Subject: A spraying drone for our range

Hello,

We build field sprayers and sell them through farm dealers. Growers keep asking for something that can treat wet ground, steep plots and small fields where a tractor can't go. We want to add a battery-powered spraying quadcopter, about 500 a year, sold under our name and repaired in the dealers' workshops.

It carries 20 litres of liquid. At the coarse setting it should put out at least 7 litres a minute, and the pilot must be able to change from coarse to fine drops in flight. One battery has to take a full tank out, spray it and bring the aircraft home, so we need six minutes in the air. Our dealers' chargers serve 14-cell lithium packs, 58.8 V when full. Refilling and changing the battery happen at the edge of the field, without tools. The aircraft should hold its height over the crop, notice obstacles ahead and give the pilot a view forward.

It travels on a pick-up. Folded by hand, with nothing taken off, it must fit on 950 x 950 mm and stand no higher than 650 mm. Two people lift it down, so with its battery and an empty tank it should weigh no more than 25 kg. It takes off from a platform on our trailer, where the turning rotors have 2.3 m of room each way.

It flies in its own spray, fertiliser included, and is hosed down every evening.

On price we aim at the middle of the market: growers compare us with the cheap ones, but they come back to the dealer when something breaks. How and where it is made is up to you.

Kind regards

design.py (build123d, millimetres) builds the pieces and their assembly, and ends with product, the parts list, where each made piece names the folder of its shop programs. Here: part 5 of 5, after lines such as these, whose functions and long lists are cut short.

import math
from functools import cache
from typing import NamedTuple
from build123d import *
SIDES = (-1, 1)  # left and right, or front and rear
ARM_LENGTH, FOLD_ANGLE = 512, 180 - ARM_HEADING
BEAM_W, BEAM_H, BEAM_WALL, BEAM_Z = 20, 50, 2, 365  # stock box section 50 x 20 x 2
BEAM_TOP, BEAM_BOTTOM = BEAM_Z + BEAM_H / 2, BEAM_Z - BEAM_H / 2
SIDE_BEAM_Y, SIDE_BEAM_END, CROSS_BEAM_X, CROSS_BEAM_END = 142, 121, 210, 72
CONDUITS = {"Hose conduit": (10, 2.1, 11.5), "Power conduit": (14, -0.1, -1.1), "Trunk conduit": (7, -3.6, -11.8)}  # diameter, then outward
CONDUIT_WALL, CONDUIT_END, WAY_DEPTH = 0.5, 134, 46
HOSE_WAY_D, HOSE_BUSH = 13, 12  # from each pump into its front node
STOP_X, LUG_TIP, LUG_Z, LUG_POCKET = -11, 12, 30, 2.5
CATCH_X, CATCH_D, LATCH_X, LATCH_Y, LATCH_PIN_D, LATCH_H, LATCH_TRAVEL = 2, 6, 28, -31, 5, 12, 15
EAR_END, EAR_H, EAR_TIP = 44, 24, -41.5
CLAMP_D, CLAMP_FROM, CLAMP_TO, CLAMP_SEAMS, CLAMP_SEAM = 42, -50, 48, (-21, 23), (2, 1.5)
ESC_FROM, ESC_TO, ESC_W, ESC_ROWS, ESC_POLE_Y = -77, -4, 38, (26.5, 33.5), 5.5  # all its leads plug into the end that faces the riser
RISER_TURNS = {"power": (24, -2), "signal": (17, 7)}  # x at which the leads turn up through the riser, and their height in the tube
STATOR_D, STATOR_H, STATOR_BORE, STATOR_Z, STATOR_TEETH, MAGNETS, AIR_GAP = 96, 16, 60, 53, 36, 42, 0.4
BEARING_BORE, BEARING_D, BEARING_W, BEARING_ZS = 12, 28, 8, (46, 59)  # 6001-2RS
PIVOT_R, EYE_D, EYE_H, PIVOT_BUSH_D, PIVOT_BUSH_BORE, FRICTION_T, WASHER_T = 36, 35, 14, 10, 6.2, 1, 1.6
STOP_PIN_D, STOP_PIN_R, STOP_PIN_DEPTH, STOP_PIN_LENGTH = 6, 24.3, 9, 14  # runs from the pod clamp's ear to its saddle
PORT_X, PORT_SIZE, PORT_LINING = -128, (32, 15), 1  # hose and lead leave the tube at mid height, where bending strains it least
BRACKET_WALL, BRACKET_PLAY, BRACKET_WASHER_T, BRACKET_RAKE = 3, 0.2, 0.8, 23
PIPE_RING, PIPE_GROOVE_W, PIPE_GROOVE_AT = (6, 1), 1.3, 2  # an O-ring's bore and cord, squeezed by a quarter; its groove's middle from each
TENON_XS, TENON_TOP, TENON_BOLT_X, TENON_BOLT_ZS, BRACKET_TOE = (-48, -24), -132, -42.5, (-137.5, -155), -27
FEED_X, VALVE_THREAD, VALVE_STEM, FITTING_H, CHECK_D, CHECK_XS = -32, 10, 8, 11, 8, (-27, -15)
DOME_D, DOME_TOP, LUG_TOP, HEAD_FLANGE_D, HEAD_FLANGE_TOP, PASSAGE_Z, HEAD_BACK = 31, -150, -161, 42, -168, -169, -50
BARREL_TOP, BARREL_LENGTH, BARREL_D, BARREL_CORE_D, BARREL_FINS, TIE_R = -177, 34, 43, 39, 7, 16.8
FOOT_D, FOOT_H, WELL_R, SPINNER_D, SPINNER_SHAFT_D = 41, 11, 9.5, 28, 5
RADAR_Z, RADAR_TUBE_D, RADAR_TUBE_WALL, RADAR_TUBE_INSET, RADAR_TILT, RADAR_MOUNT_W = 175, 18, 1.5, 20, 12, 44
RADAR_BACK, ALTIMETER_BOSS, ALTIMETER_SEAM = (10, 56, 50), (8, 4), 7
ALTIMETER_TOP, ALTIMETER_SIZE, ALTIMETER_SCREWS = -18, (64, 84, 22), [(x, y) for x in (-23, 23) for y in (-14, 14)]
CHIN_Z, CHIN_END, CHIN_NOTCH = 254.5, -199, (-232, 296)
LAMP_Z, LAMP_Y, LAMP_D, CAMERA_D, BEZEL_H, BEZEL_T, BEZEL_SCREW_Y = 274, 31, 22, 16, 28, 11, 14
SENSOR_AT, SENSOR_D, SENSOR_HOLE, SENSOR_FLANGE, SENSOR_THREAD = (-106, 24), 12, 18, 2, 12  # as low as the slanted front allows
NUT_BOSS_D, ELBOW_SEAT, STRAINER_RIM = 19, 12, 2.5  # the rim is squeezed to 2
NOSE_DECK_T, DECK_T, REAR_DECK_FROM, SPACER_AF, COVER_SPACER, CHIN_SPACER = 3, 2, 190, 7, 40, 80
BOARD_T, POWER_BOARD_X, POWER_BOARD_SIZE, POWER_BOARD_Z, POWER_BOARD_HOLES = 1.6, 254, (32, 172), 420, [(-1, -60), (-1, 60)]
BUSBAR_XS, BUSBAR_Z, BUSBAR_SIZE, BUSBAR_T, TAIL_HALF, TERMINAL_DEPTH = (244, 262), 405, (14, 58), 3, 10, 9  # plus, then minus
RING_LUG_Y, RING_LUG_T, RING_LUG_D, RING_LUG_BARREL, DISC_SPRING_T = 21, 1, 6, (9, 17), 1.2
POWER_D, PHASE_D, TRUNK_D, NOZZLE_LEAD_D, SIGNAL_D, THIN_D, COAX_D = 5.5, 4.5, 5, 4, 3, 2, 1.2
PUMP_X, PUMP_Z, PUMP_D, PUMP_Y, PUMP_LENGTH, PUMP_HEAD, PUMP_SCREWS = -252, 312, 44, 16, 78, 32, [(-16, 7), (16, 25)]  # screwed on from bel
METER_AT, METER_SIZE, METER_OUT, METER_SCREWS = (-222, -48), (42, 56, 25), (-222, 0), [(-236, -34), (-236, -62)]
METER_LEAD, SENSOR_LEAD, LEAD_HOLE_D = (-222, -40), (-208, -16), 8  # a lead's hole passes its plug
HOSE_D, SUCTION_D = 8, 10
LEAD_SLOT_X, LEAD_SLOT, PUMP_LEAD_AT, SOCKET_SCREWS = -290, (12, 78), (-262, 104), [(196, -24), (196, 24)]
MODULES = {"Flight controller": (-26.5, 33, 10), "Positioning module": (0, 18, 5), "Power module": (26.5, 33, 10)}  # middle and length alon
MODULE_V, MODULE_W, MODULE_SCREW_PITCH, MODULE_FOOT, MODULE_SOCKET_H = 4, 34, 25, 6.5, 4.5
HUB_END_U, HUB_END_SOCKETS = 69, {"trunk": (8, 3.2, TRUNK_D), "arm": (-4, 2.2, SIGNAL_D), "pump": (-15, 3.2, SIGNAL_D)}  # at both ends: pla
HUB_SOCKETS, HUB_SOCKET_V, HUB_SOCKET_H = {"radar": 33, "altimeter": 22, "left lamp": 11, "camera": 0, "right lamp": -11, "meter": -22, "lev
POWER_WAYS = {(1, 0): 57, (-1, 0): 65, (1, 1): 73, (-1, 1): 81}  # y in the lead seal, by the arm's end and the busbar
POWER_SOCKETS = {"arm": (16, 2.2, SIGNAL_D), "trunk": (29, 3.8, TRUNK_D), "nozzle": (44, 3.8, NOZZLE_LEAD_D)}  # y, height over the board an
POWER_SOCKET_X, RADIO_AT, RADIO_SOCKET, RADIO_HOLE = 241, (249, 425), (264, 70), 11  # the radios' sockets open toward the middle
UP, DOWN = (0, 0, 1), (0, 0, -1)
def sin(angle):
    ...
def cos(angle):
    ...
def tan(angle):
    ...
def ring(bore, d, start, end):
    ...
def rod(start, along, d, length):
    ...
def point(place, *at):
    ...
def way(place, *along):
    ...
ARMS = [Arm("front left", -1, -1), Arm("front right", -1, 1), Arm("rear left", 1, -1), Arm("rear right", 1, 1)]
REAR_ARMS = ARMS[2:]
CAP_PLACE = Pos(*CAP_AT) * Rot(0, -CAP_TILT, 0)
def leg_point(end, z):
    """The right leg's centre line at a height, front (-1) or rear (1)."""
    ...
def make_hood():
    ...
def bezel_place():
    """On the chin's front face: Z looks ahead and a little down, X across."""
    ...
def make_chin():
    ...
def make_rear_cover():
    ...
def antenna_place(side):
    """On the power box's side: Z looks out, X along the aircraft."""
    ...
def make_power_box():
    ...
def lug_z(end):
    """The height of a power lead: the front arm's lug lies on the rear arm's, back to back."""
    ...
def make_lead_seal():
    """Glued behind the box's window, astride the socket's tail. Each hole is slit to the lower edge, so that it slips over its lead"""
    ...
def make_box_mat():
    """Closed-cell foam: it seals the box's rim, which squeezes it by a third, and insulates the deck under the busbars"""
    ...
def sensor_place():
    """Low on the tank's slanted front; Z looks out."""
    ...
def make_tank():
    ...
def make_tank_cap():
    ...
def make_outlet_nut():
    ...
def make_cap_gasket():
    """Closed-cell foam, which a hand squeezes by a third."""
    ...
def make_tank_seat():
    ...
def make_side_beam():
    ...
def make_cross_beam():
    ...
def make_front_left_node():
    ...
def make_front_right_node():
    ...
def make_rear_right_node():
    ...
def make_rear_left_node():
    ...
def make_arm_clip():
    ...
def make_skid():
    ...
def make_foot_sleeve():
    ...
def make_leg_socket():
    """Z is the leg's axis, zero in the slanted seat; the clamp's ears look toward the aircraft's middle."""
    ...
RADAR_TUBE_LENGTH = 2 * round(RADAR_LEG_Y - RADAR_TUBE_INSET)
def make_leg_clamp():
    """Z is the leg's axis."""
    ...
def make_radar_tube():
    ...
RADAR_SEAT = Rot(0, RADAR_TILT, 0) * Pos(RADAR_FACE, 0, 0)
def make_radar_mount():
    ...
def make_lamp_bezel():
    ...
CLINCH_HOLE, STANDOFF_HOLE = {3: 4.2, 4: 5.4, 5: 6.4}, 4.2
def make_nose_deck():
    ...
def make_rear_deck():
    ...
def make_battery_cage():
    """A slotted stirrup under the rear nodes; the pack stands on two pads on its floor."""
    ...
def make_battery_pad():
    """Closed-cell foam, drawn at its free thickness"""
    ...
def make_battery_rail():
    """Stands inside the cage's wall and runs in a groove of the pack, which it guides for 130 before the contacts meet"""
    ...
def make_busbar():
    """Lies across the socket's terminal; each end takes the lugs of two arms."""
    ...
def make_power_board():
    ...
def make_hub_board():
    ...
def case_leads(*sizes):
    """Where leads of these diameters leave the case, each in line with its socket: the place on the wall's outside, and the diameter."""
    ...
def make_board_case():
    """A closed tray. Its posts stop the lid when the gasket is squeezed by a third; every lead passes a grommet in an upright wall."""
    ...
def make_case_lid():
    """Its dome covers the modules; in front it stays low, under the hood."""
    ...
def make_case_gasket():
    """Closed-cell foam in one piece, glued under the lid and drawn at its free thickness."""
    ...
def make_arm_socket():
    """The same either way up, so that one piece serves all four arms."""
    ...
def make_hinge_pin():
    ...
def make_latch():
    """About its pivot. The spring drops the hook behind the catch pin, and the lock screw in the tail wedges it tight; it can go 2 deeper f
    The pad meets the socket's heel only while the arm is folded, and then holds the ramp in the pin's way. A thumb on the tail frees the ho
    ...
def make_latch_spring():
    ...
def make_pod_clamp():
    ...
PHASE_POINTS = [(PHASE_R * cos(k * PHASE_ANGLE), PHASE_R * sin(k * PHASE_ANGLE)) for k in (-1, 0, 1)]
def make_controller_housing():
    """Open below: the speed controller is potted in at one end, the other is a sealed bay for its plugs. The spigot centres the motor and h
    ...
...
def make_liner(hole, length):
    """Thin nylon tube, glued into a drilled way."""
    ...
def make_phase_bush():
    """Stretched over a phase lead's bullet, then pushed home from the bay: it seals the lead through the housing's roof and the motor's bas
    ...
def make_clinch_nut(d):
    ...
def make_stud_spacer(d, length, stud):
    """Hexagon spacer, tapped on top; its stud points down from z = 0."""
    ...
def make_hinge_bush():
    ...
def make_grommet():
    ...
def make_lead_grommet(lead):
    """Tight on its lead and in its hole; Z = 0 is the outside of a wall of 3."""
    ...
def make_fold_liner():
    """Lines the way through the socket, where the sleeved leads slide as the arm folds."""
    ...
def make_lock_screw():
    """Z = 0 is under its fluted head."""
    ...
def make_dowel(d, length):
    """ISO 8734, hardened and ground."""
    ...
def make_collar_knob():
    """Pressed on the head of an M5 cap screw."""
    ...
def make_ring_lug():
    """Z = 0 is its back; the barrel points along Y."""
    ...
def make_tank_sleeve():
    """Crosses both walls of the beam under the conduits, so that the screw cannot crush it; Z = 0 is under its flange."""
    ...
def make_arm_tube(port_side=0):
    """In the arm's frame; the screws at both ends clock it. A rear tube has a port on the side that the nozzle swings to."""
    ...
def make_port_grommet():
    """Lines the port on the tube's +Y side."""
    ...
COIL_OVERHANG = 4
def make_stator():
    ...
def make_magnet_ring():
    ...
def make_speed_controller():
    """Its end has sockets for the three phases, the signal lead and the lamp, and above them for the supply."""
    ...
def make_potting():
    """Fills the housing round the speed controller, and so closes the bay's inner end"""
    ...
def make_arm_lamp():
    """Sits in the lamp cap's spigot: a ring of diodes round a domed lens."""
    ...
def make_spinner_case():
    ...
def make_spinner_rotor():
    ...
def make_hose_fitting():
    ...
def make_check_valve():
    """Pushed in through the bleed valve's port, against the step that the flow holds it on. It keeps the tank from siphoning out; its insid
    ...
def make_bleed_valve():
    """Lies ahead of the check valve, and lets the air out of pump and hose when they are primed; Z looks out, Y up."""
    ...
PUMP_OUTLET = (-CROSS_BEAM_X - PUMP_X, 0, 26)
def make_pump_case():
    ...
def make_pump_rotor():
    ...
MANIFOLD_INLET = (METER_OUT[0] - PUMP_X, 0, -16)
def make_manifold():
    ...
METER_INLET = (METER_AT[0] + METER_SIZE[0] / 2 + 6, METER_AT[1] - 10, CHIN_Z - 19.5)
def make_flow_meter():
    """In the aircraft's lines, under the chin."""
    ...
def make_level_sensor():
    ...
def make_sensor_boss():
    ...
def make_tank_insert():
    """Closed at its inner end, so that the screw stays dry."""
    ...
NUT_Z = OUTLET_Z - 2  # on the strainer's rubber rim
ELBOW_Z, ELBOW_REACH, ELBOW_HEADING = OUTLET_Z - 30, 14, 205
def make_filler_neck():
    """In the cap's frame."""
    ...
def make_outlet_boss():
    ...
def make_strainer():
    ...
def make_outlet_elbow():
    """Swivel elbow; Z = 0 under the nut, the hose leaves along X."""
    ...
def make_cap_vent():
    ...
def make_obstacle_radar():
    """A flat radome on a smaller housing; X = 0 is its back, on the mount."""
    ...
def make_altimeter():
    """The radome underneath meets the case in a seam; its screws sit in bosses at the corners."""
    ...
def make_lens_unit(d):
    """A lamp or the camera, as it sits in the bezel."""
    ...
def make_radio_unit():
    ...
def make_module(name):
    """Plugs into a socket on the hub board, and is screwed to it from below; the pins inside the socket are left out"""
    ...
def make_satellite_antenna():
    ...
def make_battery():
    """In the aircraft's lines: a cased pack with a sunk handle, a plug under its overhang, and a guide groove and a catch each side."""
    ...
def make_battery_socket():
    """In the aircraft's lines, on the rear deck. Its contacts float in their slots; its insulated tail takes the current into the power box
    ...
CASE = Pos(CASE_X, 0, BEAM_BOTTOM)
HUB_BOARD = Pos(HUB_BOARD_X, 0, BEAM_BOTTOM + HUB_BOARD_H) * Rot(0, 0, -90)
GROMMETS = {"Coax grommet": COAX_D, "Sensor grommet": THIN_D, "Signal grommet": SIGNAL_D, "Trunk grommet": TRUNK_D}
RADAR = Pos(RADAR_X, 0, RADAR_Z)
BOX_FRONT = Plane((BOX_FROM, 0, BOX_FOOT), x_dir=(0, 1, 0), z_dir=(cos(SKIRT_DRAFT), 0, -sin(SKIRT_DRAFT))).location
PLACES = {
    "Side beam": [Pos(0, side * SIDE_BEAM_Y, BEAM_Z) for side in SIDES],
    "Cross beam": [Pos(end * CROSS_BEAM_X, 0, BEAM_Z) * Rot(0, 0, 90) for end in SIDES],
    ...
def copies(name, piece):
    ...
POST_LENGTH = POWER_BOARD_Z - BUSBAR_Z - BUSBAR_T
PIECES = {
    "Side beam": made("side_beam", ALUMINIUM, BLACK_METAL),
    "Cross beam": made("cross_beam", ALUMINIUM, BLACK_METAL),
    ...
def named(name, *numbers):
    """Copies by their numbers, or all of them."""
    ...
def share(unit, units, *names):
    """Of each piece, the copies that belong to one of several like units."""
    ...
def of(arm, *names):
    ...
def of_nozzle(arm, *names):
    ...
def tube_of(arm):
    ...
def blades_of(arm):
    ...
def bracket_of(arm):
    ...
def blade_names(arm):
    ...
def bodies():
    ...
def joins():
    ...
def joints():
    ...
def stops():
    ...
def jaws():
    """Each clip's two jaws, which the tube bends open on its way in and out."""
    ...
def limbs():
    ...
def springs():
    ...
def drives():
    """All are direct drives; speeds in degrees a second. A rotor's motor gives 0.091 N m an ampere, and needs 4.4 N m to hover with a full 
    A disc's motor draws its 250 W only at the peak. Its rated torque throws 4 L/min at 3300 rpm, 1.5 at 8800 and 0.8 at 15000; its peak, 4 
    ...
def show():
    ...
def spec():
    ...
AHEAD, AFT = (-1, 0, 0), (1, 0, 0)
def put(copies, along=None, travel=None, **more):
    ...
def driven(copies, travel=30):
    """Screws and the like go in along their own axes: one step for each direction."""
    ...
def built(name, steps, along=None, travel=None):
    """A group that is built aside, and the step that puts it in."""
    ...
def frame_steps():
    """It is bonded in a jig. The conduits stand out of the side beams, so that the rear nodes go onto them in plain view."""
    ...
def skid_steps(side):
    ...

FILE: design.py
def gear_steps():
    radars = [put("Radar mount-1"), put("Altimeter-1", DOWN, 20), *driven(named("Radar screw")[:4], 12), put("Obstacle radar-1", way(RADAR_SEAT, *AHEAD), 20), *driven(named("Radar screw")[4:], 15)]
    right = (0, 1, 0)
    gear = [*skid_steps(-1), put("Radar tube-1", right, 30), *built("radars", radars, right, RADAR_TUBE_LENGTH), *built("right skid", skid_steps(1), right, 30)]
    gear += driven(named("Radar tube screw") + named("Mount set screw"), 15)
    return [*built("landing gear", gear, DOWN, 120), *driven(named("Front leg bolt"), 100), *driven(named("Rear leg bolt"))]


def motor_steps(arm):
    mine, rings = lambda *names: of(arm, *names), list(zip(of(arm, "Bearing outer ring"), of(arm, "Bearing inner ring")))
    bell = [put(mine("Motor bell")), put(mine("Motor shaft"), UP, 45), put(mine("Magnet ring"), DOWN, 15)]
    return [put(mine("Motor base")), put(mine("Stator"), UP, 30), put(list(rings[1]), DOWN, 35), put(mine("Bearing spacer", "Shaft spacer"), DOWN, 25), put(list(rings[0]), DOWN, 20),
            *built(f"{arm.name} bell", bell, UP, 40), put(mine("Shaft washer"), DOWN, 15), *driven(mine("Shaft screw"))]


def nozzle_steps(arm):
    mine, inner, outer = lambda *names: of_nozzle(arm, *names), way(arm.pod, 0, arm.hand, 0), way(arm.pod, 0, -arm.hand, 0)
    spinner = [put(mine("Nozzle barrel")), put(mine("Disc motor", "Disc motor shaft"), UP, 60)]
    pipe = [put(mine("Nozzle pipe")), *(put(o_ring, along, 10) for o_ring, along in zip(mine("Pipe ring"), (DOWN, UP)))]
    steps = [put(mine("Nozzle foot")), put(mine("Tie insert", "Shaft seal"), UP, 15), *driven(mine("Foot plug")), *built(f"{arm.name} pipe", pipe, UP, 15), *built(f"{arm.name} spinner", spinner, UP, 50)]
    steps += [put(mine("Nozzle head"), UP, 20), put(mine("Tie washer"), UP, 30), *driven(mine("Tie screw"), 70), put(mine("Check valve"), way(arm.pod, -1, 0, 0), 45), *driven(mine("Hose fitting", "Bleed valve"))]
    steps += [put(mine("Spray disc"), DOWN, 25), put(mine("Disc washer"), DOWN, 15), *driven(mine("Disc screw"))]
    washers = mine("Bracket washer")
    steps += [put(bracket_of(arm), inner, 35), put(washers[2:4], inner, 10), put(mine("Bracket bolt"), inner, 45), put(washers[4:], outer, 15), put(mine("Bracket nut"), outer, 15)]
    hung = built(f"{arm.name} sprayer", steps, inner, 60)
    return [*driven(mine("Collar screw")), *driven(mine("Collar knob"), 15), *hung, put(washers[:2], inner, 10), *driven(mine("Bracket screw"))]


def arm_steps(arm):
    mine, out, beside = lambda *names: of(arm, *names), way(arm.pod, 1, 0, 0), way(arm.hinge, 0, -1, 0)
    steps = [put(mine("Arm socket")), *driven(mine("Hinge bush"), 20), put(mine("Latch spring"), beside, 20), put(mine("Latch"), beside, 30), put(mine("Latch pin"), UP, 45)]
    steps += [put(mine("Fold liner"), way(arm.pod, -1, 0, 0), 30), put(tube_of(arm), out, 60), *driven(mine("Tube screw"), 15)]
    if arm.end > 0:
        steps += [put(of_nozzle(arm, "Port grommet"), beside, 15), put(of_nozzle(arm, "Stop ring"), out, 110), put(of_nozzle(arm, "Nozzle collar"), out, 110), *driven(of_nozzle(arm, "Stop pin"), 20)]
    steps += [put(mine("Pod clamp"), out, 70), *driven(mine("Clocking screw", "Pod clamp screw") + (of_nozzle(arm, "Stop ring screw") if arm.end > 0 else []))]
    # The phases pass the bare holes bullet first. They get their bushes and are plugged in from below, before motor and housing go on the bay's seal together.
    controller = built(f"{arm.name} controller", [put(mine("Controller housing")), put(mine("Speed controller"), DOWN, 25), put(mine("Potting"), in_place="poured")], DOWN, 25)
    steps += [put(mine("Bay seal"), UP, 10), *built(f"{arm.name} motor", [*motor_steps(arm), *controller, put(mine("Phase bush"), DOWN, 30)], UP, 25), *driven(mine("Motor screw"), 35)]
    steps += built(f"{arm.name} lamp", [put(mine("Lamp cap")), put(mine("Arm lamp"), way(arm.pod, -1, 0, 0), 20)], out, 20)
    washers = mine("Friction washer")
    steps += [put(mine("Propeller hub"), UP, 15), *driven(mine("Hub screw")), put(mine("Blade bush"), UP, 20), put(mine("Wave spring"), UP, 20), put(washers[::2], UP, 20)]
    for name, insert, blade in zip(blade_names(arm), mine("Blade insert"), blades_of(arm)):
        steps += built(f"{name} as moulded", [put(insert), put(blade, UP, 20)], UP, 40)
    steps += [put(washers[1::2], UP, 15), put(mine("Hub plate"), UP, 15), put(mine("Blade washer"), UP, 15), *driven(mine("Blade bolt"), 35), *(nozzle_steps(arm) if arm.end > 0 else [])]
    return [*built(f"{arm.name} limb", steps, out, 60), put(mine("Hinge pin"), UP, 70), put(mine("Pin clip"), out, 20), put(mine("Catch pin"), UP, 70), *driven(mine("Lock screw"), 30)]


def nose_steps():
    """The leads are drawn through the case's grommets and plugged in while it is open; its lid goes on last."""
    hub = [put("Hub board-1"), put([f"{name}-1" for name in MODULES], UP, 15), *driven(named("Module screw"))]
    case = [put("Board case-1"), *driven([copy for name in (*GROMMETS, "Case vent") for copy in named(name)], 10), *built("hub", hub, UP, 30), *driven(named("Board screw")[:4])]
    pumps = [put("Manifold-1"), *(put(share(side, SIDES, "Pump", "Pump rotor"), (0, side, 0), 20) for side in SIDES)]
    deck = [put("Nose deck-1"), put(named("Hood nut"), DOWN, 10), put(named("Hood standoff"), DOWN, 35), put([*named("Chin nut"), *named("Pump nut")], UP, 10), put(["Grommet-1", *named("Deck grommet")], UP, 10)]
    deck += [*built("case", case, UP, 30), *driven(named("Case screw")[:4])]
    bezel = [put("Lamp bezel-1"), *driven(["Camera-1", *named("Head lamp")], 15)]
    chin = [put("Chin-1"), *built("lamps", bezel, way(bezel_place(), *UP), 15), *driven(named("Bezel screw"), 15), put("Flow meter-1", DOWN, 20), *driven(named("Meter screw"), 15)]
    return [*built("nose deck", deck, AHEAD, 90), *driven(named("Deck screw")), *built("pumps", pumps, DOWN, 100), *driven(named("Pump screw"), 70), put("Satellite antenna-1", UP, 15),
            *driven(named("Chin spacer"), 110), *built("chin", chin, AHEAD, 160), *driven(named("Chin screw"), 15)]


def tail_steps():
    cage = [put("Battery cage-1"), put(named("Battery pad"), UP, 15), put(named("Battery rail"), UP, 110), *driven(named("Rail screw"))]
    deck = [put("Rear deck-1"), put(named("Board standoff"), DOWN, 40), put("Box mat-1", UP, 40), put([*named("Cover spacer"), "Battery socket-1"], UP, 15), *driven(named("Rear deck screw"))]
    bars = [step for x in BUSBAR_XS for step in built(f"busbar at {x}", [put(share(x, BUSBAR_XS, "Busbar")), *driven(share(x, BUSBAR_XS, "Busbar nut"), 10)], UP, 15)]
    lugs, springs, screws = named("Ring lug"), named("Disc spring"), named("Terminal screw")
    leads = [*driven(named("Terminal post")), put(lugs[::2], UP, 15), put(lugs[1::2], UP, 15), put(springs[:4], UP, 15), *driven(screws[:4])]
    board = [put("Power board-1", UP, 30), put(springs[4:], UP, 15), *driven(named("Board screw")[4:] + screws[4:])]
    box = [put("Power box-1"), put("Lead seal-1", way(BOX_FRONT, 0, -1, 0), 45), *driven(named("Radio unit"), 15)]
    return [*built("cage", cage, DOWN, 60), *driven(named("Cage screw")), *built("tail deck", deck, UP, 30), *driven(named("Beam screw")[4:8]), *bars, *leads, *board,
            *built("box", box, UP, 60), put("Rear cover-1", UP, 60)]


def tank_steps():
    """The tank is filled in place. It goes in before the hood, which covers its front."""
    tank = [put("Tank-1"), *driven(["Filler neck-1"], 15), put("Outlet boss-1", DOWN, 15), put("Strainer-1", DOWN, 50), put("Outlet nut-1", DOWN, 25), put("Outlet elbow-1", DOWN, 20)]
    tank += driven(["Sensor boss-1", *named("Tank insert")], 20) + driven(["Level sensor-1"], 25)
    cap = [put("Tank cap-1"), put("Cap gasket-1", way(CAP_PLACE, *DOWN), 35), *driven(["Cap vent-1"], 15)]
    return [put(named("Tank seat"), UP, 10), *built("vessel", tank, UP, 360), *driven(named("Tank sleeve")), *driven(named("Tank screw"), 35), *built("filler", cap, way(CAP_PLACE, *UP), 40)]


def order():
    steps = [*frame_steps(), *nose_steps(), *gear_steps(), *(step for arm in ARMS for step in arm_steps(arm)), *tail_steps(), *tank_steps()]
    lid = [{"group": "lid", "steps": [put("Case lid-1"), put("Case gasket-1", DOWN, 10)]}, put("@lid", path=[(0, 0, 15), (-90, 0, 0)]), *driven(named("Case screw")[4:])]
    return [*steps, *lid, put("Hood-1", UP, 120), *driven(named("Shell screw"), 40), put("Battery-1", UP, 230)]


# Rotors, 58.8 V off load and 51.8 V nominal: 32 A an arm in hover with a full tank, 90 A for some seconds at the peak torque.
#     Battery (450 A; its button, fuse and protection) > socket (400 A peak) > busbars of 42 mm2 > ring lugs > a red and a black lead of 6 mm2 in silicone
#     > bullet sockets of the speed controller (120 A) > three phase leads of 5 mm2 (48 A in hover, 99 A peak) > stator.
# Avionics, 58.8 V, fuse 2 A: right trunk > the hub board's own 12 V converter > 5 V, 1 A > flight controller and positioning module.
# Radios, 58.8 V, a fuse of 1 A each. The radio disarms the motors.
# Disc motors, 58.8 V, 4.8 A peak, a fuse of 8 A each.
# Payload, 58.8 V, 6.1 A peak, fuse 8 A: left trunk > a fuse of 4 A for each pump, and one of 2 A for the power module.
#     Its 12 V, 4 A feed radars, camera, head lamps, flow meter and level sensor, and back up the avionics through a diode.
# CAN 1 joins only the flight controller, the radios and, by the signal leads, the speed controllers, which read the rotor's angle from its phases and feed the arm lamps.
# CAN 2, isolated, serves pumps, disc motors and radars. The camera has a pair of its own, through the left trunk to the left radio.
# A trunk, or a lead to a sensor, lamp, pump or disc motor, has its supply, return and signals in one sheath, and is drawn as one line
# Leads are threaded through conduits and seals bullet or bare contacts first, and get their keyed housings afterwards. At each fold they run in one braided sleeve, left out
# Liquid: tank > strainer > 10 hose > flow meter > tee > two pumps > 8 hose > fitting > head, with the bleed valve and after it the check valve > pipe > foot > disc.
RED, BLACK, CLEAR_HOSE = "red rubber", "black rubber", "#c9cbcd plastic"
POLES = ("plus", "minus")
SLACK_FROM, SLACK_LEAD_IN, SLACK_R, SLACK_PITCH, SLACK_TURNS, LANE_R = 24, 36, 11.5, 81, 3.5, 7
ARM_LANES = {1: {"plus": 160, "minus": 100, "nozzle": 45, "hose": 350, "signal": 280}, -1: {"plus": 140, "minus": 70, "signal": 250}}  # round the arm's axis, by its end
BEAM_LANES = {"plus": ("Power conduit", -2.8), "minus": ("Power conduit", 2.8), "trunk": ("Trunk conduit", 0), "hose": ("Hose conduit", 0)}  # and how far outward of its axis
RADIO_LOOP = [(249, 99, 425), (255, 85, 427), (250, 55, 432), (250, 5, 432), (268.5, 5, 432), (268.5, 43, 432), (264, 60, 425)]  # it lets the box be lifted 140 and the plug be reached

# Corners of the runs on the right half. In the tail, a first number is the x at which the lead turns off its line through the seal.
TAIL_RUNS = {
    "rear plus": [215, (166, 117, 393), (174, 140, 377)],
    "rear minus": [203, (195, 92, 416), (167, 140, 384)],
    "front plus": [201, (182, 109, 400), (173, 112, 382)],
    "front minus": [205, (194, 99, 398), (173, 126, 380)],
    "trunk": [214, (180, 98, 406), (177, 113, 400), (167, 124, 374)],
    "nozzle": [216, (188, 92, 412), (180, 107, 408), (164, 143, 387)],
    "signal": [216, (213, 38, 419), (210, 98, 415), (170, 108, 385), (164, 128, 385)],
    "hose": [(162, 136, 377)],
}
HUB_TURNS, CONDUIT_TURN = {"trunk": 108, "arm": 102, "pump": PUMP_LEAD_AT[1]}, CONDUIT_END + 4
NOSE_RUNS = {
    "plus": [(-162, 132, 345), (-173, 142, 334)],
    "minus": [(-163, 137, 337)],
    "trunk": [(-145, 132, 353), (-157, 127, 355), (-214, 101, 364)],
    "signal": [(-204, 113, 363), (-178, 114, 349), (-173, 135, 333)],
    "hose": [(-209, 93, 314), (-171, 131, 364)],
}
NOZZLE_RUNS = {  # in the arm's frame: out of the port, behind the collar, then into the bracket's open side
    "hose": [(-135, -11, 3), (-116, -23, 0), (-77, -26, -19), (-76, -21, -41), (-46, -6, -86)],
    "nozzle": [(-144, -12, -2), (-121, -21, -6), (-81, -19, -19), (-61, -15, -51), (-43, -13, -83), (-24, -6, -125), (-21, -6, -132)],
}


def cable(d, finish, *corners):
    """Through corners (body, point), each rounded to three diameters."""
    points = [Vector(at) for _, at in corners]
    headings = [(b - a).normalized() for a, b in zip(points, points[1:])]
    through = [(corners[0][0], points[0], headings[0])]
    for (body, _), at, before, after in zip(corners[1:], points[1:], headings, headings[1:]):
        reach = max(3.05 * d * tan(before.get_angle(after) / 2), 1)
        through += [(body, at - before * reach, before), (body, at + after * reach, after)]
    through.append((corners[-1][0], points[-1], headings[-1]))
    return {"d": d, "finish": finish, "through": [[body, [round(c, 2) for c in at], [round(c, 3) for c in heading]] for body, at, heading in through]}


def fixed(*points, side=1):
    return [("frame", (x, side * y, z)) for x, y, z in points]


def in_pod(arm, part, *points):
    """Y looks toward the side that the arm folds to."""
    return [(f"{arm.name} {part}", point(arm.pod, x, arm.hand * y, z)) for x, y, z in points]


def from_box(name, start, side):
    """Forward through the lead seal, over the deck and down into the rear node's chamber."""
    turn, *corners = TAIL_RUNS[name]
    return fixed(start, (turn, *start[1:]), *corners, side=side)


def power_socket(name):
    y, rise, _ = POWER_SOCKETS[name]
    return POWER_SOCKET_X, y, POWER_BOARD_Z + BOARD_T + rise


def hub_end(name):
    """A socket's mouth at the hub board's right end, and from there straight through the case's wall to a distance from the middle."""
    v, rise, _ = HUB_END_SOCKETS[name]
    return [point(HUB_BOARD, -u, v, BOARD_T + rise) for u in (HUB_END_U, HUB_TURNS[name])]


def along_beam(name, side):
    """Forward through its conduit."""
    conduit, lane = BEAM_LANES[name]
    _, out, up = CONDUITS[conduit]
    return fixed(*((x, SIDE_BEAM_Y + out + lane, BEAM_Z + up) for x in (CONDUIT_TURN, -CONDUIT_TURN)), side=side)


def along_tube(arm, name):
    """Through the fold's liner, then in loose turns: these give the 55 that the fold draws out."""
    start, x = ARM_LANES[arm.end][name], SLACK_FROM - ARM_LENGTH
    turns = [(x + SLACK_LEAD_IN + SLACK_PITCH * k / 6, SLACK_R * cos(start + 30 + 60 * k), SLACK_R * sin(start + 30 + 60 * k)) for k in range(round(6 * SLACK_TURNS))]
    return in_pod(arm, "arm", (x, LANE_R * cos(start), LANE_R * sin(start)), *turns)


def to_controller(arm, kind, y, row):
    """Along the tube's end, and up the riser in a half turn."""
    x, z = RISER_TURNS[kind]
    return in_pod(arm, "arm", (PORT_X + 20, y, z), (x, y, z), (x, y, row), (ESC_TO - 1, y, row))


def power_lead(arm, pole):
    name, x, y, z = POLES[pole], BUSBAR_XS[pole], POWER_WAYS[arm.end, pole], lug_z(arm.end)
    route = fixed((x, RING_LUG_Y + RING_LUG_BARREL[1], z), side=arm.side) + from_box(f"{arm.name.split()[0]} {name}", (x, y, z), arm.side)
    if arm.end < 0:
        route += along_beam(name, arm.side) + fixed(*NOSE_RUNS[name], side=arm.side)
    return cable(POWER_D, (RED, BLACK)[pole], *route, *along_tube(arm, name), *to_controller(arm, "power", -SIDES[pole] * ESC_POLE_Y, ESC_ROWS[1]))


def arm_leads(arm):
    row, (turn, low) = ESC_ROWS[0], RISER_TURNS["signal"]
    route = from_box("signal", power_socket("arm"), arm.side) if arm.end > 0 else fixed(*hub_end("arm"), *NOSE_RUNS["signal"], side=arm.side)
    signal = cable(SIGNAL_D, BLACK, *route, *along_tube(arm, "signal"), *to_controller(arm, "signal", -ESC_POLE_Y, row))
    lamp = cable(THIN_D, BLACK, *in_pod(arm, "arm", (ESC_TO - 1, ESC_POLE_Y, row), (turn, ESC_POLE_Y, row), (turn, ESC_POLE_Y, low + 6), (turn + 2, 0, low), (CLAMP_TO, 0, low)))
    phases = [cable(PHASE_D, BLACK, *in_pod(arm, "arm", (x, y, STATOR_Z - COIL_OVERHANG), (x, y, row), (ESC_TO - 1, y, row))) for x, y in PHASE_POINTS]
    return [power_lead(arm, 0), power_lead(arm, 1), signal, lamp, *phases]


def to_nozzle(arm, name, *end):
    """The loop between port and bracket is longest with the nozzle hanging down."""
    corners = NOZZLE_RUNS[name]
    return along_tube(arm, name) + in_pod(arm, "arm", *corners[:2]) + in_pod(arm, "nozzle", *corners[2:], *end)


def nozzle_lines(arm):
    hose = fixed((-CROSS_BEAM_X, PUMP_Y + PUMP_OUTLET[2], PUMP_Z), *NOSE_RUNS["hose"], side=arm.side) + along_beam("hose", arm.side)[::-1] + fixed(*TAIL_RUNS["hose"], side=arm.side)
    hose += to_nozzle(arm, "hose", *((FEED_X, 0, TENON_TOP + FITTING_H + up) for up in (13, 0)))
    x, y = NOZZLE_LEAD
    lead = from_box("nozzle", power_socket("nozzle"), arm.side) + to_nozzle(arm, "nozzle", (x, arm.hand * y, DOME_TOP + 7), (x, arm.hand * y, BARREL_TOP - 0.5))
    return [cable(HOSE_D, CLEAR_HOSE, *hose), cable(NOZZLE_LEAD_D, BLACK, *lead)]


def side_leads(side):
    """Trunk, pump and radio."""
    trunk = from_box("trunk", power_socket("trunk"), side) + along_beam("trunk", side) + fixed(*NOSE_RUNS["trunk"], *reversed(hub_end("trunk")), side=side)
    pump = fixed(*hub_end("pump"), (*PUMP_LEAD_AT, PUMP_Z), (PUMP_LEAD_AT[0], PUMP_Y + PUMP_LENGTH, PUMP_Z), side=side)
    radio = fixed(point(antenna_place(1), 0, 0, 0), *RADIO_LOOP, (*RADIO_SOCKET, RADIO_AT[1]), side=side)
    return [cable(TRUNK_D, BLACK, *trunk), cable(SIGNAL_D, BLACK, *pump), cable(SIGNAL_D, BLACK, *radio)]


def through_grommet(name, turn, *onward):
    """From a socket on the hub board, forward through the case's wall, and down through the deck to the height at which it turns off."""
    x, y, z = point(HUB_BOARD, HUB_SOCKETS[name], HUB_SOCKET_V, BOARD_T + HUB_SOCKET_H)
    return cable(THIN_D, BLACK, *fixed((x, y, z), (LEAD_SLOT_X, y, z), (LEAD_SLOT_X, y, turn), *onward))


def antenna_lead():
    """From the positioning module over the sensors' leads, out of the case's front, and round its end."""
    start, (x, y, z) = point(HUB_BOARD, 0, MODULE_V - MODULE_W / 2, BOARD_T + MODULE_FOOT + 1), point(CASE * case_leads(COAX_D)[0][0], 0, 0, 0)
    inside = [start, (x + 9, 0, start[2]), (x + 9, y + 12, start[2]), (x + 9, y, z)]
    return cable(COAX_D, BLACK, *fixed(*inside, (x - 6, y, z), (x - 6, -92, z), (x + 4, -101, z + 6), (x + 20, -92, 367), (x + 38, -78, 374), (x + 46, 0, BEAM_TOP + 3), (-CROSS_BEAM_X - 14, 0, BEAM_TOP + 3)))


def nose_leads():
    lens = lambda u: [point(bezel_place(), u, 0, depth) for depth in (-14, 2)]
    table = [through_grommet(name, 290, *lens(u)) for name, u in (("left lamp", LAMP_Y), ("camera", 0), ("right lamp", -LAMP_Y))]
    table.append(through_grommet("meter", 284, (-262, -20, 274), (*METER_LEAD, 274), (*METER_LEAD, CHIN_Z)))
    table.append(through_grommet("level", 284, (-245, -12, 280), (*SENSOR_LEAD, 270), (*SENSOR_LEAD, 232), point(sensor_place(), 0, 0, 22), point(sensor_place(), 0, 0, SENSOR_FLANGE + 5)))
    behind = lambda z, dx: (leg_point(-1, z)[0] + 14 + dx, 15 - leg_point(-1, z)[1], z)
    down_leg = lambda dx: [(-262, -62, 274 - dx), (-222, -86 + dx, 272 - dx), behind(225, dx), behind(RADAR_Z + 14, dx + 2)]
    plug = lambda y: point(RADAR, 16, y, ALTIMETER_TOP - 8)
    table.append(through_grommet("radar", 284, *down_leg(0), *(point(RADAR * RADAR_SEAT, -5, y, 12) for y in (-50, -RADAR_BACK[1] / 2))))
    table.append(through_grommet("altimeter", 278, *down_leg(3), plug(-62), plug(-ALTIMETER_SIZE[1] / 2)))
    return [*table, antenna_lead()]


def cables():
    suction = fixed(point(PLACES["Outlet elbow"][0], ELBOW_REACH, 0, ELBOW_Z - NUT_Z + ELBOW_SEAT), (-98, -36, ELBOW_Z), (-138, -54, 162), (-154, -58, 214), (-180, *METER_INLET[1:]), METER_INLET)
    riser = fixed((*METER_OUT, CHIN_Z + 9), (*METER_OUT, PUMP_Z + MANIFOLD_INLET[2]))
    table = [cable(SUCTION_D, CLEAR_HOSE, *suction), cable(SUCTION_D, CLEAR_HOSE, *riser), *nose_leads(), *(lead for side in SIDES for lead in side_leads(side))]
    return table + [lead for arm in ARMS for lead in arm_leads(arm)] + [line for arm in REAR_ARMS for line in nozzle_lines(arm)]


if __name__ == "__main__":
    assembly = Compound(children=[
        *copies("Side beam", make_side_beam()),  # Side beam
        *copies("Cross beam", make_cross_beam()),  # Cross beam
        *copies("Front left node", make_front_left_node()),  # Front left node
        *copies("Front right node", make_front_right_node()),  # Front right node
        *copies("Rear left node", make_rear_left_node()),  # Rear left node
        *copies("Rear right node", make_rear_right_node()),  # Rear right node
        *copies("Beam screw", make_button_screw(5, 10)),  # Beam screw
        *copies("Side beam screw", make_button_screw(5, 8)),  # Side beam screw
        *copies("Hose conduit", make_liner(CONDUITS["Hose conduit"][0], 2 * CONDUIT_END)),  # Hose conduit
        *copies("Power conduit", make_liner(CONDUITS["Power conduit"][0], 2 * CONDUIT_END)),  # Power conduit
        *copies("Trunk conduit", make_liner(CONDUITS["Trunk conduit"][0], 2 * CONDUIT_END)),  # Trunk conduit
        *copies("Hose bush", make_liner(HOSE_WAY_D, HOSE_BUSH)),  # Hose bush
        *copies("Rivet nut", make_rivet_nut(4)),  # Rivet nut
        *copies("Clip nut", make_rivet_nut(3)),  # Clip nut
        *copies("Arm clip", make_arm_clip()),  # Arm clip
        *copies("Clip screw", make_button_screw(3, 10)),  # Clip screw
        *copies("Skid", make_skid()),  # Skid
        *copies("Foot sleeve", make_foot_sleeve()),  # Foot sleeve
        *copies("Leg socket", make_leg_socket()),  # Leg socket
        *copies("Leg screw", make_cap_screw(4, 12)),  # Leg screw
        *copies("Front leg bolt", make_cap_screw(5, 12)),  # Front leg bolt
        *copies("Rear leg bolt", make_cap_screw(5, 18)),  # Rear leg bolt
        *copies("Leg clamp", make_leg_clamp()),  # Leg clamp
        *copies("Leg clamp set screw", make_set_screw(6, 6)),  # Leg clamp set screw
        *copies("Radar tube screw", make_set_screw(4, 5)),  # Radar tube screw
        *copies("Radar tube", make_radar_tube()),  # Radar tube
        *copies("Radar mount", make_radar_mount()),  # Radar mount
        *copies("Mount set screw", make_set_screw(5, 6)),  # Mount set screw
        *copies("Obstacle radar", make_obstacle_radar()),  # Obstacle radar
        *copies("Altimeter", make_altimeter()),  # Altimeter
        *copies("Radar screw", make_button_screw(3, 10)),  # Radar screw
        *copies("Arm socket", make_arm_socket()),  # Arm socket
        *copies("Hinge bush", make_hinge_bush()),  # Hinge bush
        *copies("Hinge pin", make_hinge_pin()),  # Hinge pin
        *copies("Pin clip", make_e_clip()),  # Pin clip
        *copies("Catch pin", make_dowel(CATCH_D, 2 * LUG_Z)),  # Catch pin
        *copies("Latch", make_latch()),  # Latch
        *copies("Latch pin", make_dowel(LATCH_PIN_D, EAR_H)),  # Latch pin
        *copies("Latch spring", make_latch_spring()),  # Latch spring
        *copies("Lock screw", make_lock_screw()),  # Lock screw
        *copies("Fold liner", make_fold_liner()),  # Fold liner
        *copies("Front tube", make_arm_tube()),  # Front tube
        *copies("Rear left tube", make_arm_tube(1)),  # Rear left tube
        *copies("Rear right tube", make_arm_tube(-1)),  # Rear right tube
        *copies("Tube screw", make_button_screw(5, 6)),  # Tube screw
        *copies("Pod clamp", make_pod_clamp()),  # Pod clamp
        *copies("Pod clamp screw", make_cap_screw(4, 12)),  # Pod clamp screw
        *copies("Clocking screw", make_button_screw(4, 5)),  # Clocking screw
        *copies("Controller housing", make_controller_housing()),  # Controller housing
        *copies("Speed controller", make_speed_controller()),  # Speed controller
        *copies("Potting", make_potting()),  # Potting
        *copies("Bay seal", make_bay_seal()),  # Bay seal
        *copies("Motor screw", make_cap_screw(4, 30)),  # Motor screw
        *copies("Lamp cap", make_lamp_cap()),  # Lamp cap
        *copies("Arm lamp", make_arm_lamp()),  # Arm lamp
        *copies("Motor base", make_motor_base()),  # Motor base
        *copies("Phase bush", make_phase_bush()),  # Phase bush
        *copies("Stator", make_stator()),  # Stator
        *copies("Bearing outer ring", ring(17.2, BEARING_D, 0, BEARING_W)),  # Bearing outer ring
        *copies("Bearing inner ring", ring(BEARING_BORE, 17.1, 0, BEARING_W)),  # Bearing inner ring
        *copies("Bearing spacer", make_bearing_spacer()),  # Bearing spacer
        *copies("Shaft spacer", make_shaft_spacer()),  # Shaft spacer
        *copies("Motor bell", make_motor_bell()),  # Motor bell
        *copies("Magnet ring", make_magnet_ring()),  # Magnet ring
        *copies("Motor shaft", make_motor_shaft()),  # Motor shaft
        *copies("Shaft washer", ring(6.4, 16, 0, WASHER_T)),  # Shaft washer
        *copies("Shaft screw", make_button_screw(6, 12)),  # Shaft screw
        *copies("Propeller hub", make_propeller_hub()),  # Propeller hub
        *copies("Hub screw", make_cap_screw(3, 14)),  # Hub screw
        *copies("Hub plate", make_hub_plate()),  # Hub plate
        *copies("Blade bush", make_blade_bush()),  # Blade bush
        *copies("Friction washer", ring(10.5, 20, 0, FRICTION_T)),  # Friction washer
        *copies("Wave spring", make_wave_spring()),  # Wave spring
        *copies("Blade washer", ring(6.4, 16, 0, WASHER_T)),  # Blade washer
        *copies("Blade bolt", make_button_screw(6, 30)),  # Blade bolt
        *copies("Blade insert", make_blade_insert()),  # Blade insert
        *copies("Clockwise blade", make_clockwise_blade()),  # Clockwise blade
        *copies("Anticlockwise blade", make_anticlockwise_blade()),  # Anticlockwise blade
        *copies("Stop ring", make_stop_ring()),  # Stop ring
        *copies("Stop ring screw", make_cap_screw(3, 12)),  # Stop ring screw
        *copies("Port grommet", make_port_grommet()),  # Port grommet
        *copies("Nozzle collar", make_nozzle_collar()),  # Nozzle collar
        *copies("Collar screw", make_cap_screw(5, 6)),  # Collar screw
        *copies("Collar knob", make_collar_knob()),  # Collar knob

        *copies("Stop pin", make_spring_pin(STOP_PIN_D, STOP_PIN_LENGTH)),  # Stop pin
        *copies("Left bracket", make_left_bracket()),  # Left bracket
        *copies("Right bracket", make_right_bracket()),  # Right bracket
        *copies("Bracket washer", ring(4.3, 9, 0, BRACKET_WASHER_T)),  # Bracket washer
        *copies("Bracket screw", make_button_screw(4, 12)),  # Bracket screw
        *copies("Bracket bolt", make_button_screw(4, 35)),  # Bracket bolt
        *copies("Bracket nut", make_lock_nut()),  # Bracket nut
        *copies("Nozzle head", make_nozzle_head()),  # Nozzle head
        *copies("Hose fitting", make_hose_fitting()),  # Hose fitting
        *copies("Check valve", make_check_valve()),  # Check valve
        *copies("Bleed valve", make_bleed_valve()),  # Bleed valve
        *copies("Nozzle barrel", make_nozzle_barrel()),  # Nozzle barrel
        *copies("Nozzle foot", make_nozzle_foot()),  # Nozzle foot
        *copies("Disc motor", make_spinner_case()),  # Disc motor
        *copies("Disc motor shaft", make_spinner_rotor()),  # Disc motor shaft
        *copies("Shaft seal", ring(SPINNER_SHAFT_D, SEAL_D, 0, SEAL_H)),  # Shaft seal
        *copies("Foot plug", make_set_screw(5, 5)),  # Foot plug
        *copies("Nozzle pipe", make_nozzle_pipe()),  # Nozzle pipe
        *copies("Pipe ring", make_o_ring(*PIPE_RING)),  # Pipe ring
        *copies("Tie insert", ring(3, TIE_INSERT[0], -TIE_INSERT[1], 0)),  # Tie insert
        *copies("Tie washer", ring(3.2, 7, 0, TIE_WASHER_T)),  # Tie washer
        *copies("Tie screw", make_cap_screw(3, 50)),  # Tie screw
        *copies("Spray disc", make_spray_disc()),  # Spray disc
        *copies("Disc washer", ring(3.2, 7, 0, 0.5)),  # Disc washer
        *copies("Disc screw", make_button_screw(3, 6)),  # Disc screw
        *copies("Tank", make_tank()),  # Tank
        *copies("Filler neck", make_filler_neck()),  # Filler neck
        *copies("Outlet boss", make_outlet_boss()),  # Outlet boss
        *copies("Tank seat", make_tank_seat()),  # Tank seat
        *copies("Tank insert", make_tank_insert()),  # Tank insert
        *copies("Tank sleeve", make_tank_sleeve()),  # Tank sleeve
        *copies("Tank screw", make_button_screw(5, 30)),  # Tank screw
        *copies("Tank cap", make_tank_cap()),  # Tank cap
        *copies("Cap gasket", make_cap_gasket()),  # Cap gasket
        *copies("Cap vent", make_cap_vent()),  # Cap vent
        *copies("Strainer", make_strainer()),  # Strainer
        *copies("Outlet nut", make_outlet_nut()),  # Outlet nut
        *copies("Outlet elbow", make_outlet_elbow()),  # Outlet elbow
        *copies("Sensor boss", make_sensor_boss()),  # Sensor boss
        *copies("Level sensor", make_level_sensor()),  # Level sensor
        *copies("Flow meter", make_flow_meter()),  # Flow meter
        *copies("Meter screw", make_button_screw(3, 10)),  # Meter screw
        *copies("Manifold", make_manifold()),  # Manifold
        *copies("Pump", make_pump_case()),  # Pump
        *copies("Pump rotor", make_pump_rotor()),  # Pump rotor
        *copies("Pump screw", make_cap_screw(4, 55)),  # Pump screw
        *copies("Pump nut", make_clinch_nut(4)),  # Pump nut
        *copies("Nose deck", make_nose_deck()),  # Nose deck
        *copies("Deck screw", make_button_screw(4, 12)),  # Deck screw
        *copies("Grommet", make_grommet()),  # Grommet
        *copies("Deck grommet", make_lead_grommet(SIGNAL_D)),  # Deck grommet
        *copies("Hood nut", make_clinch_nut(3)),  # Hood nut
        *copies("Hood standoff", ring(3, STANDOFF_HOLE, 0, 25)),  # Hood standoff
        *copies("Chin nut", make_clinch_nut(4)),  # Chin nut
        *copies("Chin spacer", make_stud_spacer(4, CHIN_SPACER, 10)),  # Chin spacer
        *copies("Chin", make_chin()),  # Chin
        *copies("Chin screw", make_button_screw(4, 10)),  # Chin screw
        *copies("Lamp bezel", make_lamp_bezel()),  # Lamp bezel
        *copies("Bezel screw", make_button_screw(3, 8)),  # Bezel screw
        *copies("Camera", make_lens_unit(CAMERA_D)),  # Camera
        *copies("Head lamp", make_lens_unit(LAMP_D)),  # Head lamp
        *copies("Hood", make_hood()),  # Hood
        *copies("Shell screw", make_button_screw(3, 8)),  # Shell screw
        *copies("Board case", make_board_case()),  # Board case
        *copies("Coax grommet", make_lead_grommet(COAX_D)),  # Coax grommet
        *copies("Sensor grommet", make_lead_grommet(THIN_D)),  # Sensor grommet
        *copies("Signal grommet", make_lead_grommet(SIGNAL_D)),  # Signal grommet
        *copies("Trunk grommet", make_lead_grommet(TRUNK_D)),  # Trunk grommet
        *copies("Case vent", rod((0, 0, 0), UP, 10, 0.3)),  # Case vent
        *copies("Case gasket", make_case_gasket()),  # Case gasket
        *copies("Case lid", make_case_lid()),  # Case lid
        *copies("Case screw", make_button_screw(3, 8)),  # Case screw
        *copies("Hub board", make_hub_board()),  # Hub board
        *copies("Flight controller", make_module("Flight controller")),  # Flight controller
        *copies("Power module", make_module("Power module")),  # Power module
        *copies("Positioning module", make_module("Positioning module")),  # Positioning module
        *copies("Module screw", make_button_screw(3, 8)),  # Module screw
        *copies("Board screw", make_button_screw(3, 6)),  # Board screw
        *copies("Satellite antenna", make_satellite_antenna()),  # Satellite antenna
        *copies("Battery cage", make_battery_cage()),  # Battery cage
        *copies("Cage screw", make_button_screw(4, 8)),  # Cage screw
        *copies("Battery pad", make_battery_pad()),  # Battery pad
        *copies("Battery rail", make_battery_rail()),  # Battery rail
        *copies("Rail screw", make_button_screw(4, 8)),  # Rail screw
        *copies("Rear deck", make_rear_deck()),  # Rear deck
        *copies("Board standoff", ring(3, STANDOFF_HOLE, 0, POWER_BOARD_Z - BEAM_TOP)),  # Board standoff
        *copies("Cover spacer", hexagon(5.5, 0, COVER_SPACER, 3)),  # Cover spacer
        *copies("Rear deck screw", make_button_screw(3, 8)),  # Rear deck screw
        *copies("Battery socket", make_battery_socket()),  # Battery socket
        *copies("Power board", make_power_board()),  # Power board
        *copies("Busbar", make_busbar()),  # Busbar
        *copies("Box mat", make_box_mat()),  # Box mat
        *copies("Busbar nut", make_clinch_nut(5)),  # Busbar nut
        *copies("Terminal post", make_stud_spacer(5, POST_LENGTH, 10)),  # Terminal post
        *copies("Ring lug", make_ring_lug()),  # Ring lug
        *copies("Disc spring", ring(5.3, 11, 0, DISC_SPRING_T)),  # Disc spring
        *copies("Terminal screw", make_button_screw(5, 10)),  # Terminal screw
        *copies("Power box", make_power_box()),  # Power box
        *copies("Lead seal", make_lead_seal()),  # Lead seal
        *copies("Radio unit", make_radio_unit()),  # Radio unit
        *copies("Rear cover", make_rear_cover()),  # Rear cover
        *copies("Battery", make_battery()),  # Battery
    ])

    product = {
        "name": "LongZ 20 L spraying quadcopter",
        "yearly": 500,
        "pieces": PIECES,
        "bodies": bodies(),
        "joins": joins(),
        "joints": joints(),
        "stops": stops(),
        "springs": springs(),
        "limbs": limbs(),
        "followers": [{"joint": name, "between": [name, tube_of(arm)], "toward": -1} for name, arm, _ in jaws()],
        "drives": drives(),
        "tools": [{"on": "Tank-1", "at": [-40, 0, 340], "payload_kg": 20}],
        "balances": True,
        "cables": cables(),
        "order": order(),
        "show": show(),
        "spec": spec(),
    }
